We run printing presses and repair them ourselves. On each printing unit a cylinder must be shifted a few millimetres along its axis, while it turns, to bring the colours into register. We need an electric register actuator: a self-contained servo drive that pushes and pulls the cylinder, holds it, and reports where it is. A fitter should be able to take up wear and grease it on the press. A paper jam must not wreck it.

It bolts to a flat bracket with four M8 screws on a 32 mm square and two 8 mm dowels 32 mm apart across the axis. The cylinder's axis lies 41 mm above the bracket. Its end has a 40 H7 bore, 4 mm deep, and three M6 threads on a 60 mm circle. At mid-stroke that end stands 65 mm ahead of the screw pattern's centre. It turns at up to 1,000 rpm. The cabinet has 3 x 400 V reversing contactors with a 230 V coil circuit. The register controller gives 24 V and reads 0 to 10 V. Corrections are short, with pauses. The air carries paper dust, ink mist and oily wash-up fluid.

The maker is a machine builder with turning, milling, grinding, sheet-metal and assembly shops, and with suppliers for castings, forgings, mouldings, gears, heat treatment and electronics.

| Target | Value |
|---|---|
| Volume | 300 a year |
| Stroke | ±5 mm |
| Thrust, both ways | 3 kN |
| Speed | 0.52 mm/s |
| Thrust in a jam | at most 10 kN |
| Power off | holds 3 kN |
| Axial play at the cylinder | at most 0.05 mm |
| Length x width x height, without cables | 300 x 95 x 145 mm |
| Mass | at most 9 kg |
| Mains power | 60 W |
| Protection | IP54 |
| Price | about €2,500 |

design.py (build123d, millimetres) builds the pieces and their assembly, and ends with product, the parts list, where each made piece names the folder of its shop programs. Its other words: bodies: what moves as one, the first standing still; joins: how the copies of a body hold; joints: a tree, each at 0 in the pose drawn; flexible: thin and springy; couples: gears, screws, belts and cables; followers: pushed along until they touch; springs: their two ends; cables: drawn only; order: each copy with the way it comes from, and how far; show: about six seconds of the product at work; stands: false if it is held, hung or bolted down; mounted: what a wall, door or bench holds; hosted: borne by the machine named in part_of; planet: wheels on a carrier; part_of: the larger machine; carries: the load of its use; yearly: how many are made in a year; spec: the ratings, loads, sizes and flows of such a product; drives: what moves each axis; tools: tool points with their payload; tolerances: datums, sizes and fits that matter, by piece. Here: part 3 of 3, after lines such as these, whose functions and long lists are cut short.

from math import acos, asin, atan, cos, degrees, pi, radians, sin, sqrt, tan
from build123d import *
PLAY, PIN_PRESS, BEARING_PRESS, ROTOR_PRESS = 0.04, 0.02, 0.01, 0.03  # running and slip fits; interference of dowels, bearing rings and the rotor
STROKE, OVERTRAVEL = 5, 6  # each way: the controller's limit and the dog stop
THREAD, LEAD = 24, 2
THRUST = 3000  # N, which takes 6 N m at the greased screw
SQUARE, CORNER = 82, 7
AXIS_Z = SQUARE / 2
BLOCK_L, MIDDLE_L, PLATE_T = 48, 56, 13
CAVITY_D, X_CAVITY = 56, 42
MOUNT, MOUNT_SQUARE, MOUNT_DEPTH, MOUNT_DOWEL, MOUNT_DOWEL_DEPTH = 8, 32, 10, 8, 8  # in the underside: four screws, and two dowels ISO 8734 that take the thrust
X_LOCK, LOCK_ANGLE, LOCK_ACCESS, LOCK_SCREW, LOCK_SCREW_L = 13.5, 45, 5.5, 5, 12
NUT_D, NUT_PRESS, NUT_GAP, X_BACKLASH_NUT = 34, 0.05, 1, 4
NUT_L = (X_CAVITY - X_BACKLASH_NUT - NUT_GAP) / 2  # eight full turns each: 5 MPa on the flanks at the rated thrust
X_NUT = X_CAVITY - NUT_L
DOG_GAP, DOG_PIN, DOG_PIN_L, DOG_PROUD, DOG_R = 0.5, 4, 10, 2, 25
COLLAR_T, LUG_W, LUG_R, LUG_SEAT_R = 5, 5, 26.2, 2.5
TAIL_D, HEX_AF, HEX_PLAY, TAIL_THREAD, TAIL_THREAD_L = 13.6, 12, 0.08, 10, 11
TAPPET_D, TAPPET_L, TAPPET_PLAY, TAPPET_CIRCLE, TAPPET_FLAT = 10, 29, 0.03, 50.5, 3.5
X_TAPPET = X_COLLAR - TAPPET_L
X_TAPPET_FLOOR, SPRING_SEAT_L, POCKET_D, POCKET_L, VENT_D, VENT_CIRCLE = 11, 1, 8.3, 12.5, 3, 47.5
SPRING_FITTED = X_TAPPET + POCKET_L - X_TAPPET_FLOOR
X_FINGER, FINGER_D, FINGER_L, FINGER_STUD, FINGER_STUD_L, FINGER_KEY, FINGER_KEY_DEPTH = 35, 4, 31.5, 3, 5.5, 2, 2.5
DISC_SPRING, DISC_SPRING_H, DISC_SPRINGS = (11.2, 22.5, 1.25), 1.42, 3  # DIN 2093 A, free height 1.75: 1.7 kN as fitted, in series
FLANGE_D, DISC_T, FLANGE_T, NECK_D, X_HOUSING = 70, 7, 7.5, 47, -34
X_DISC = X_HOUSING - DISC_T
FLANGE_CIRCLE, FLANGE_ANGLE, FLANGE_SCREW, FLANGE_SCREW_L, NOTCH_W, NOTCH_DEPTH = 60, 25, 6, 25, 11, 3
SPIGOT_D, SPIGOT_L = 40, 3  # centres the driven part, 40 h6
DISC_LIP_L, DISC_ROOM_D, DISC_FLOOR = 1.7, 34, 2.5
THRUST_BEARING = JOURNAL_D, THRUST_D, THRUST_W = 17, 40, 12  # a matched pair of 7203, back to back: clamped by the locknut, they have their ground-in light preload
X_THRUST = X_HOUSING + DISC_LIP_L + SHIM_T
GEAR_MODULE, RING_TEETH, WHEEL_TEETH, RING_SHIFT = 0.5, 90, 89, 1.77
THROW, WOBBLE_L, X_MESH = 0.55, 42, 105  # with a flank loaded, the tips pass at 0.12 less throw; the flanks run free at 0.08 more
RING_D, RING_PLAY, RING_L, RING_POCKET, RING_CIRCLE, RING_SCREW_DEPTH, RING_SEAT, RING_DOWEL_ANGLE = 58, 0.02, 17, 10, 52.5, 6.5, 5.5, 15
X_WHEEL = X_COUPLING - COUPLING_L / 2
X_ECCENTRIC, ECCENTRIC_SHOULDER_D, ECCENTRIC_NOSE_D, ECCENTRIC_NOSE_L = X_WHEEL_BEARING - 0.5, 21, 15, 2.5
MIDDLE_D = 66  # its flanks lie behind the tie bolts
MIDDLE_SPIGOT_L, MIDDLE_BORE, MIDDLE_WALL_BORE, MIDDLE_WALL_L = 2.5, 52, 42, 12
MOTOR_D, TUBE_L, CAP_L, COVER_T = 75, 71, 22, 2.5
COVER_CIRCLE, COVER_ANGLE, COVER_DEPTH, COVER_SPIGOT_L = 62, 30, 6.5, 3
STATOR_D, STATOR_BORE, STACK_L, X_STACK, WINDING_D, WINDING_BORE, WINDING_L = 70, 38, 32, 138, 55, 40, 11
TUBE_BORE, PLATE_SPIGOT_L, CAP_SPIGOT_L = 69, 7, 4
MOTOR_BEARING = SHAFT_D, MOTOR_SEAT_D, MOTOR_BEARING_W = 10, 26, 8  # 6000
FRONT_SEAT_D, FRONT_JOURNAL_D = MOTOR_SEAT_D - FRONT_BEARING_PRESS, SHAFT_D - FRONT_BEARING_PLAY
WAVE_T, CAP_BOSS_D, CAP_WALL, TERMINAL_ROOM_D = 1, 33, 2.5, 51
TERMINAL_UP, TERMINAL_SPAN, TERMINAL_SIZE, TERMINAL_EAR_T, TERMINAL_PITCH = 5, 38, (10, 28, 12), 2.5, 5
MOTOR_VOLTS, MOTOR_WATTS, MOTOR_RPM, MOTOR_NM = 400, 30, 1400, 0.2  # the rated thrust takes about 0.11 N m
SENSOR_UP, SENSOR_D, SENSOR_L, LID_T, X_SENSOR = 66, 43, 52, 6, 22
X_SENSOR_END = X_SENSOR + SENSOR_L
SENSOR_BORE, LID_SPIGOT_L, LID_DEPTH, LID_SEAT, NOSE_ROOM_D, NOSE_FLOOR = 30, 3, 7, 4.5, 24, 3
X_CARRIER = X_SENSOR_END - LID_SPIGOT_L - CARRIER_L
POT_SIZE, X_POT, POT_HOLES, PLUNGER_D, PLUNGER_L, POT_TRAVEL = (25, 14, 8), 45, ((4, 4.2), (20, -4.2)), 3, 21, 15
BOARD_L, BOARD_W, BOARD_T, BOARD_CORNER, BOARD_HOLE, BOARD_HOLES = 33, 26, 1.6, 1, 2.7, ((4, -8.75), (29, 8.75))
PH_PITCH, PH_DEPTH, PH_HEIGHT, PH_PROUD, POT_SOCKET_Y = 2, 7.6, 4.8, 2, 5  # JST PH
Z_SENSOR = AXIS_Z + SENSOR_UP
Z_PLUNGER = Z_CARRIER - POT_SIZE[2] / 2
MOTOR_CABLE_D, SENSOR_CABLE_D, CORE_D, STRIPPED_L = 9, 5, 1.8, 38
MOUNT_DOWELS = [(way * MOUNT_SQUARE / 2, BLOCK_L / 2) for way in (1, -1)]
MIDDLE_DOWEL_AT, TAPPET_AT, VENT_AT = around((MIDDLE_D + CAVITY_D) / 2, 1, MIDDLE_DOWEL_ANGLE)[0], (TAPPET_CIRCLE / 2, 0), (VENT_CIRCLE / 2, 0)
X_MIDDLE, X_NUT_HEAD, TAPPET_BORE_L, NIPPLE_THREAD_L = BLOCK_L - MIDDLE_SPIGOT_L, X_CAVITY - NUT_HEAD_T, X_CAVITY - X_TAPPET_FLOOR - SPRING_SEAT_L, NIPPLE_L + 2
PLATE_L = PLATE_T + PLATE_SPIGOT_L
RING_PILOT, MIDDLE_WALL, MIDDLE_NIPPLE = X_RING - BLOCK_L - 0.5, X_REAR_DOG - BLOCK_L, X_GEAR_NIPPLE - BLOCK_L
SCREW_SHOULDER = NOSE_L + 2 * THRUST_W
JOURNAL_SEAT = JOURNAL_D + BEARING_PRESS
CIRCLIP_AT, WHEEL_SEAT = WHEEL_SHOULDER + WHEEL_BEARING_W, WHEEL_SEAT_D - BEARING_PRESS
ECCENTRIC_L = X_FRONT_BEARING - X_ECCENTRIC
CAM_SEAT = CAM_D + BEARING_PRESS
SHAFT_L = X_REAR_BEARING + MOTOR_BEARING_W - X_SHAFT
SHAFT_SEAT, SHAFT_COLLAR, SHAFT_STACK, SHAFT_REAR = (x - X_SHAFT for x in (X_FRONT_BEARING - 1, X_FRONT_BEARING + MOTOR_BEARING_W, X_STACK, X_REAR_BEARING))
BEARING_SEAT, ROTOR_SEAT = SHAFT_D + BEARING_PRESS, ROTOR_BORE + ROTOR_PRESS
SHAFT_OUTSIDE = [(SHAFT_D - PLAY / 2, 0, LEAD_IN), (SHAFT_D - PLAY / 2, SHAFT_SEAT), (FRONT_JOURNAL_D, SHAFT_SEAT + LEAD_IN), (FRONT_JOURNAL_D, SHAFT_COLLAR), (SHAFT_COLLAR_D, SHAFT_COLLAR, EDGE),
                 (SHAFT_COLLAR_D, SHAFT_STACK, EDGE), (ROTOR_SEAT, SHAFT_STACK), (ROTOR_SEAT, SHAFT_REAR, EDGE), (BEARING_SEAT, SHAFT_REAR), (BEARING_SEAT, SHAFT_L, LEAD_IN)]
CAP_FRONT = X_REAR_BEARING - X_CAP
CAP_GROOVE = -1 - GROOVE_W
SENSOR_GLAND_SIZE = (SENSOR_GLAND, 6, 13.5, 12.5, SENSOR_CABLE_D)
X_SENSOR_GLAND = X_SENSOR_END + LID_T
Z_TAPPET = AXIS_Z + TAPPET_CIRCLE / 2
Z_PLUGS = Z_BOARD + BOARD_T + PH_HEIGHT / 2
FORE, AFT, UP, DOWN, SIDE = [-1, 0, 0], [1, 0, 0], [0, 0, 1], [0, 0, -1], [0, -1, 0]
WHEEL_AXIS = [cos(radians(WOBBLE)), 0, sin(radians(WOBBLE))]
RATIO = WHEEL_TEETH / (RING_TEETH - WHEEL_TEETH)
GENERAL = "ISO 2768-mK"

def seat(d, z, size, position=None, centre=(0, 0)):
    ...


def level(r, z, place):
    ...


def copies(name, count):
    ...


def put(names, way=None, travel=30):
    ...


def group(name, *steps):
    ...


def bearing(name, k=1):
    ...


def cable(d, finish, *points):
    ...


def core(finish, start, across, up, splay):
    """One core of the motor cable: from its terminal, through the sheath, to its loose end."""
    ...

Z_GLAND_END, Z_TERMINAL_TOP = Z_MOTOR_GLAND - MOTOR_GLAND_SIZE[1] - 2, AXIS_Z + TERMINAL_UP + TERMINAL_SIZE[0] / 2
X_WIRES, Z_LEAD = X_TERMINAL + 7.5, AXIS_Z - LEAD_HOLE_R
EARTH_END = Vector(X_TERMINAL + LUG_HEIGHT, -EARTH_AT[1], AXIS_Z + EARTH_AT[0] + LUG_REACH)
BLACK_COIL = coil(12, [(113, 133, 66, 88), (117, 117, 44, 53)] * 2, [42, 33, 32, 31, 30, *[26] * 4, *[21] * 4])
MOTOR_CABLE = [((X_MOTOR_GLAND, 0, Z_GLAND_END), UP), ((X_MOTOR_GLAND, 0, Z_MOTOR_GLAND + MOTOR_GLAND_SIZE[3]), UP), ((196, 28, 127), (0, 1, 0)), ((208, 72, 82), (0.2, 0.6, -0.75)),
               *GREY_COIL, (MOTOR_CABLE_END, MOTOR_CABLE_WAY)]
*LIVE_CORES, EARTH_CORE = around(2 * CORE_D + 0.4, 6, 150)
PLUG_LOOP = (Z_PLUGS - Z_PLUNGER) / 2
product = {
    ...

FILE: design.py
    "bodies": {
        "frame": ["Front block-1"],
        "follower": ["Tappet-1", "Sensor pin-1"],
        "screw": ["Lead screw-1", "Stop collar-1", "Clutch cone-1", "Coupling hub-1", "Clutch washer-1", *copies("Disc spring", DISC_SPRINGS), "Clutch nut, thread lock-1",
                  *copies("Thrust bearing inner", 2), "Locknut, thread lock-1"],
        "flange": ["Bearing housing-1", "Flange disc-1", "Shim-1", "Flange O-ring-1", "Lip seal-1", *copies("Thrust bearing outer", 2),
                   *copies("Disc screw, thread lock", 3), *copies("Flange screw", 3), *copies("Thread cap", 3)],
        "rotor": ["Motor shaft-1", "Rotor-1", *copies("Motor bearing inner", 2), "Key-1", "Eccentric-1", "Wheel bearing inner-1", "Counterweight-1", "Shaft washer-1", "Shaft screw, thread lock-1"],
        "wheel": ["Gear wheel-1", "Wheel bearing outer-1", "Circlip-1"],
        "plunger": ["Plunger-1"],
    },
    # Lithium-complex EP grease, NLGI 2: 20 g on gear, coupling, clutch and tappet, 4 g in the nuts, and 3 g in the thrust pair for its life; each nipple takes 2 g a year, with the port open
    # Flange sealant closes both faces of the middle housing, thread lock holds the sensor pin, and lacquer the strap screws; none is listed
    "joins": [
        *[[name, "Front block-1", "press"] for name in ("Lead nut-1", "Stop pin-1", "Housing dowel-1")],
        ["Stop pin-2", "Middle housing-1", "press"], ["Ring dowel-1", "Clamp plate-1", "press"], ["Zero pin-1", "Sensor sleeve-1", "press"],
        ["Wiper-1", "Front block-1", "press"], ["Lip seal-1", "Bearing housing-1", "press"],
        *[[name, "Lead screw-1", "press"] for name in copies("Thrust bearing inner", 2)],
        *[[name, "Motor shaft-1", "press"] for name in ("Rotor-1", "Motor bearing inner-2")], ["Motor bearing outer-1", "Clamp plate-1", "press"],
        ["Wheel bearing inner-1", "Eccentric-1", "press"], ["Wheel bearing outer-1", "Gear wheel-1", "press"], ["Circlip-1", "Gear wheel-1", "snap"],
        ["Stator-1", "Motor tube-1", "glue"],
        *[[name, "Sensor carrier-1", "press"] for name in copies("Standoff", 2)],
        *[[f"Thread cap-{k}", f"Flange screw-{k}", "press"] for k in (1, 2, 3)],
        ["Cable socket-1", "Sensor board-1", "solder"], ["Potentiometer socket-1", "Sensor board-1", "solder"],
        ["Cable plug-1", "Cable socket-1", "press"], ["Potentiometer plug-1", "Potentiometer socket-1", "press"], ["Stator plug-1", "Terminal block-1", "press"],
    ],
    "joints": [
        {"name": "stroke", "type": "slide", "on": "frame", "moves": "follower", "at": [X_FINGER, 0, AXIS_Z], "axis": AFT, "range": [-STROKE, STROKE]},
        {"name": "screw", "type": "hinge", "on": "follower", "moves": "screw", "at": [X_FINGER, 0, AXIS_Z], "axis": AFT},
        {"name": "spin", "type": "hinge", "on": "screw", "moves": "flange", "at": [X_THRUST + THRUST_W, 0, AXIS_Z], "axis": AFT},
        {"name": "rotor", "type": "hinge", "on": "frame", "moves": "rotor", "at": [X_STACK + STACK_L / 2, 0, AXIS_Z], "axis": AFT},
        {"name": "wheel", "type": "hinge", "on": "rotor", "moves": "wheel", "at": [X_MESH, 0, AXIS_Z + THROW], "axis": WHEEL_AXIS},
        {"name": "plunger", "type": "slide", "on": "frame", "moves": "plunger", "at": [X_POT, 0, Z_PLUNGER], "axis": AFT, "range": [-POT_TRAVEL / 2, POT_TRAVEL / 2]},
    ],
    # Power runs from the rotor through wheel, hub and screw to the stroke; the chain is listed from the stroke back
    "couples": [
        *[{"follows": "screw", "drive": "stroke", "ratio": 360 / LEAD, "between": ["Lead screw-1", nut]} for nut in ("Lead nut-1", "Backlash nut-1")],
        {"follows": "wheel", "drive": "screw", "ratio": RATIO + 1, "between": ["Gear wheel-1", "Coupling hub-1"], "planet": True},
        {"follows": "rotor", "drive": "wheel", "ratio": -WHEEL_TEETH / RING_TEETH, "between": ["Ring gear-1", "Gear wheel-1"], "planet": True},
    ],
    "springs": [{"copy": "Tappet spring-1", "from": ["frame", [X_TAPPET_FLOOR, 0, Z_TAPPET]], "to": ["follower", [X_TAPPET_FLOOR + SPRING_FITTED, 0, Z_TAPPET]]}],
    "followers": [{"joint": "plunger", "between": ["Plunger-1", "Sensor pin-1"], "toward": -1}],
    "drives": [{"joint": "stroke", "by": ["Stator-1", "Rotor-1"], "rated": THRUST, "peak": 2 * THRUST, "speed": round(MOTOR_RPM / 60 / RATIO * LEAD, 2), "brake": False}],
    "tools": [{"on": "Flange disc-1", "at": [X_DISC, 0, AXIS_Z], "payload_kg": 0}],  # the load is no weight but thrust, as under carries
    "carries": [{"on": ["Flange disc-1"], "newtons": THRUST, "way": way} for way in (AFT, FORE)],
    # Supply and wiring; fuses, a motor breaker of 0.16 A, contactors, run timer and stop button are in the press's cabinet.
    # 3 x 400 V, 0.15 A (0.5 A at start), from the reversing contactors: grey cable, three cores to the terminal block, and on by the plug to the stator.
    # 230 V, 0.05 A, the contactors' coil circuit: two more cores to the thermal switch in the winding. It and the stop button drop the contactors; the screw then holds the load.
    # All five ways of block and plug are thus mains circuits with basic insulation; the touchable 24 V stays in the sensor and its own cable.
    # Earth: green-yellow core to its own screw in the end cap.
    # 24 V, 25 mA, from the register controller: black cable to the sensor board, whose 10 V feeds the potentiometer; 1.7 to 8.3 V over the stroke goes back on two cores, and the screen ends in the gland.
    # The stator's five leads are drawn as one, and the sensor cable's cores only inside the sensor
    "cables": [
        cable(MOTOR_CABLE_D, "#6f8496 rubber", *MOTOR_CABLE),
        *[core("black rubber", [((X_WIRES, TERMINAL_PITCH * (k - 2), Z_TERMINAL_TOP), UP)], across, up, across / 2) for k, (across, up) in enumerate(sorted(LIVE_CORES, key=lambda p: -p[1]))],
        core("#7fae2a rubber", [(EARTH_END, AFT), (EARTH_END + (6.5, 0, 6.5), UP)], *EARTH_CORE, -6),
        cable(4, "white rubber", ((X_STACK + STACK_L + WINDING_L, 0, Z_LEAD - 1), AFT), ((X_WIRES - 13, 0, Z_LEAD - 1), AFT), ((X_WIRES, 0, Z_LEAD + 12), UP)),
        cable(SENSOR_CABLE_D, "black rubber", ((X_SENSOR_END, 0, Z_SENSOR), AFT), ((X_SENSOR_GLAND + SENSOR_GLAND_SIZE[3], 0, Z_SENSOR), AFT), ((116, 13, 106), (0.72, 0.69, -0.05)), ((140, 49, 95), (0.45, 0.8, -0.35)),
              ((160, 82, 70), (0.35, 0.75, -0.55)), *BLACK_COIL),
        *[cable(1, "grey rubber", ((X_SENSOR_END, k, Z_SENSOR + 1), FORE), ((X_CARRIER + BOARD_L + PH_PROUD, k * PH_PITCH, Z_PLUGS), FORE)) for k in (-1.5, -0.5, 0.5, 1.5)],
        *[cable(0.9, finish, ((X_POT, POT_SOCKET_Y + k, Z_PLUNGER), FORE), ((X_CARRIER - PH_PROUD, POT_SOCKET_Y + k, Z_PLUNGER), FORE), ((X_CARRIER - PH_PROUD - PLUG_LOOP, POT_SOCKET_Y + 1.5 * k, Z_PLUNGER + PLUG_LOOP), UP),
                ((X_CARRIER - PH_PROUD, POT_SOCKET_Y + k * PH_PITCH, Z_PLUGS), AFT)) for k, finish in ((-1, "red rubber"), (0, "yellow rubber"), (1, "black rubber"))],
    ],
    "order": [
        put("Front block-1"),
        put("Lead nut-1", AFT, 40), put("Stop pin-1", AFT), put("Housing dowel-1", AFT), put("Backlash nut-1", FORE, 40), put("Lead screw-1", FORE, 100),
        put("Set screw, thread lock-1", [0, -sin(radians(LOCK_ANGLE)), cos(radians(LOCK_ANGLE))], 45), put("Port plug-1", SIDE), put("Grease nipple-1", SIDE), put("Wiper-1", FORE, 50),
        put("Tappet spring-1", AFT, 80), put("Tappet-1", AFT, 70), put("Sensor pin-1", UP, 40), put("Stop collar-1", AFT, 50),
        # With the lug against the front dog, the clutch's nut is drawn up until the hub slips at its setting
        put("Clutch cone-1", AFT, 40), put("Coupling hub-1", AFT, 40), put("Clutch washer-1", AFT), *[put(name, AFT) for name in copies("Disc spring", DISC_SPRINGS)], put("Clutch nut, thread lock-1", AFT),
        group("middle", put("Middle housing-1"), put("Stop pin-2", FORE), put("Grease nipple-2", SIDE)),
        put("@middle", AFT, 50),
        group("rotor", put("Motor shaft-1"), put("Rotor-1", AFT, 60), put(bearing("Motor", 2), AFT)),

        group("stator", put("Motor tube-1"), put("Stator-1", AFT, 70)),
        group("cap", put("End cap-1"), put("Cap O-ring-1", FORE), put("Wave washer-1", FORE), put("Grommet-1", AFT)),
        group("wheel", put("Gear wheel-1"), put(bearing("Wheel"), WHEEL_AXIS), put("Circlip-1", WHEEL_AXIS), put("Eccentric-1", WHEEL_AXIS)),
        group("terminal", put("Terminal block-1"), put("Stator plug-1", DOWN)),
        group("motor", put("Clamp plate-1"), put(bearing("Motor", 1), AFT), put("Ring dowel-1", FORE), put("Ring gear-1", FORE), put(copies("Ring screw, thread lock", 4), AFT), put("Plate O-ring-1", AFT),
              put("@rotor", AFT, 50), put("@stator", AFT, 80), put(copies("Insulating tube", 4), AFT, 80), put("@cap", AFT), put(copies("Motor screw", 4), AFT, 100),
              {"put": ["Key-1"], "path": [[0, 0, 5], [-30, 0, 0]]}, put("@wheel", FORE, 40), put("Counterweight-1", FORE, 50), put("Shaft washer-1", FORE, 50), put("Shaft screw, thread lock-1", FORE, 50),
              put("Motor gland-1", UP), put("Earth lug-1", AFT), put("Earth washer-1", AFT), put("Earth screw-1", AFT, 40), put("@terminal", AFT), put(copies("Terminal screw", 2), AFT, 40)),
        put("@motor", AFT, 60), put(copies("Tie bolt", 4), FORE, 130),
        group("neck", put("Bearing housing-1"), put("Lip seal-1", AFT), put(copies("Flange screw", 3), AFT, 60)),
        put("@neck", FORE, 50), put(bearing("Thrust", 2), FORE, 50), put(bearing("Thrust", 1), FORE, 40), put("Locknut, thread lock-1", FORE),
        put("Shim-1", FORE), put("Flange O-ring-1", FORE), put("Flange disc-1", FORE), put(copies("Disc screw, thread lock", 3), FORE), put(copies("Thread cap", 3), FORE),
        put("Saddle-1", UP), put(copies("Saddle screw", 2), UP, 40), put("Window seal-1", UP),
        group("board", put("Sensor board-1"), put(["Cable socket-1", "Potentiometer socket-1"], UP), put("Cable plug-1", AFT), put("Potentiometer plug-1", FORE)),
        group("carrier", put("Sensor carrier-1"), put(copies("Standoff", 2), DOWN), put(["Potentiometer-1", "Plunger-1"], DOWN), put(copies("Potentiometer screw", 2), UP)),
        group("insert", put("Sensor cover-1"), put("Sensor O-ring-2", FORE), put("Sensor gland-1", AFT), put("@carrier", FORE), put(copies("Carrier screw", 2), FORE, 60),
              put("@board", UP), put(copies("Board screw", 2), UP)),
        group("nose", put("Sensor nose-1"), put("Sensor O-ring-1", AFT)),
        group("sensor", put("Sensor sleeve-1"), put("Zero pin-1", DOWN), put("@nose", FORE), put(copies("Nose screw", 3), FORE)),
        put("@sensor", UP, 40), put("@insert", AFT, 60), put(copies("Sensor washer", 3), AFT), put(copies("Sensor screw", 3), AFT),
        put(copies("Strap shim", 2), UP), put("Sensor strap-1", UP, 40), put(copies("Strap washer", 2), UP), put(copies("Strap screw", 2), UP, 40),
        put("Cover gasket-1", AFT), put("Rear cover-1", AFT), put(copies("Cover screw", 4), AFT),
    ],
    "tolerances": {
        "Front block": {"general": GENERAL, "datums": [[0, -(CAVITY_D + MIDDLE_D) / 4, X_MIDDLE], [0, MIDDLE_D / 2, X_MIDDLE + 1]],
                        "features": [seat(NUT_D, X_NUT + 5, "H7", 0.03), seat(MIDDLE_D, X_MIDDLE + 1, "H7"), seat(TAPPET_D, X_TAPPET, "H7", centre=TAPPET_AT), level(DOG_R, X_CAVITY, 0.05),
                                     *({"at": [MOUNT_DOWEL_DEPTH / 2 - SQUARE / 2, y, z], "d": MOUNT_DOWEL, "size": "H7", "position": 0.05} for y, z in MOUNT_DOWELS)]},
        "Middle housing": {"general": GENERAL, "datums": [[0, -(CAVITY_D + MIDDLE_D) / 4, -MIDDLE_SPIGOT_L], [MIDDLE_D / 2 - PLAY / 2, 0, -1]],
                           "features": [seat(MIDDLE_D - PLAY, -1, "js7"), seat(RING_D, MIDDLE_L - 3, "H7", 0.03), level(DOG_R, MIDDLE_WALL, 0.05)]},
        "Clamp plate": {"general": GENERAL, "features": [seat(RING_D, RING_POCKET / 2, "H6"), seat(FRONT_SEAT_D, PLATE_L - MOTOR_BEARING_W / 2, "js6", 0.02),
                                                         *(seat(TUBE_BORE - PLAY, z, "js7", 0.03) for z in (PLATE_T + 1, PLATE_L - 1))]},
        "Motor tube": {"general": GENERAL, "features": [seat(TUBE_BORE, PLATE_SPIGOT_L / 2, "H8", 0.03), seat(STATOR_D, TUBE_L - CAP_SPIGOT_L, "H8")]},
        "End cap": {"general": GENERAL, "features": [seat(MOTOR_SEAT_D, CAP_FRONT + MOTOR_BEARING_W / 2, "H7", 0.03), *(seat(STATOR_D - PLAY, z, "js7") for z in (-0.5, CAP_GROOVE - 0.3)),
                                                     seat(TERMINAL_ROOM_D, CAP_L - COVER_SPIGOT_L, "H8")]},
        "Rear cover": {"general": GENERAL, "features": [seat(TERMINAL_ROOM_D - PLAY, -COVER_SPIGOT_L / 2, "js8")]},
        "Motor shaft": {"general": GENERAL, "features": [seat(SHAFT_OUTSIDE[0][0], SHAFT_SEAT - 1, "js5"), seat(ROTOR_SEAT, SHAFT_STACK + STACK_L / 2, "js5"),
                                                         *(seat(d, z - MOTOR_BEARING_W / 2, "js5") for d, z in ((FRONT_JOURNAL_D, SHAFT_COLLAR), (BEARING_SEAT, SHAFT_L)))]},
        "Eccentric": {"general": GENERAL, "datums": [[0, -(SHAFT_D + ECCENTRIC_NOSE_D) / 4, ECCENTRIC_L], [-SHAFT_D / 2, 0, ECCENTRIC_L / 2]],
                      "features": [seat(SHAFT_D, ECCENTRIC_L / 2, "H7"), seat(CAM_SEAT, X_MESH - X_ECCENTRIC, "js5", 0.02, (THROW, 0))]},
        "Gear wheel": {"general": GENERAL, "features": [seat(WHEEL_SEAT, X_MESH - X_WHEEL, "js6", 0.02)]},
        "Ring gear": {"general": GENERAL, "features": [seat(RING_D - RING_PLAY, RING_L / 2, "js6", 0.02)]},
        "Lead nut": {"general": GENERAL, "features": [seat(NUT_D + NUT_PRESS, NUT_L / 2, "js7")]},
        "Backlash nut": {"general": GENERAL, "features": [seat(NUT_D - PLAY, NUT_L - 5, "js7")]},
        "Lead screw": {"general": GENERAL, "features": [seat(JOURNAL_SEAT, SCREW_SHOULDER - THRUST_W, "js5")]},
        "Stop collar": {"general": GENERAL, "datums": [[0, -HEX_AF, 0]], "features": [level(HEX_AF, COLLAR_T, 0.02)]},
        "Tappet": {"general": GENERAL, "features": [seat(TAPPET_D - TAPPET_PLAY, TAPPET_L - 5, "js7")]},
        "Bearing housing": {"general": GENERAL, "features": [seat(THRUST_D, THRUST_W, "H7", 0.02)]},
        "Flange disc": {"general": GENERAL, "features": [seat(SPIGOT_D, -SPIGOT_L / 2, "h6", 0.02), seat(THRUST_D - PLAY, DISC_T + DISC_LIP_L / 2, "js7")]},
        "Sensor sleeve": {"general": GENERAL, "features": [seat(SENSOR_BORE, SENSOR_L - LID_SPIGOT_L, "H8")]},
        **{name: {"general": GENERAL, "features": [seat(SENSOR_BORE - PLAY, -LID_SPIGOT_L + 0.6, "js8")]} for name in ("Sensor nose", "Sensor cover")},
    },
    "show": [{"move": {"stroke": -STROKE}, "seconds": 1.5}, {"move": {"stroke": STROKE}, "seconds": 2.5}, {"move": {"stroke": 0}, "seconds": 1.5}, {"move": {"spin": 360}, "seconds": 1.5, "steady": True}],
    "spec": {
        "grams": 7700,
        "volts": MOTOR_VOLTS, "watts": 2 * MOTOR_WATTS, "ip": 54, "rpm": MOTOR_RPM,  # watts as drawn from the mains; all estimated
        "mates": [["Flange disc-1", f"PCD {FLANGE_CIRCLE}"], ["Front block-1", f"holes {MOUNT_SQUARE}"]],
        "loads": [{"joint": "screw", "newton_metres": 6}],
    },
}
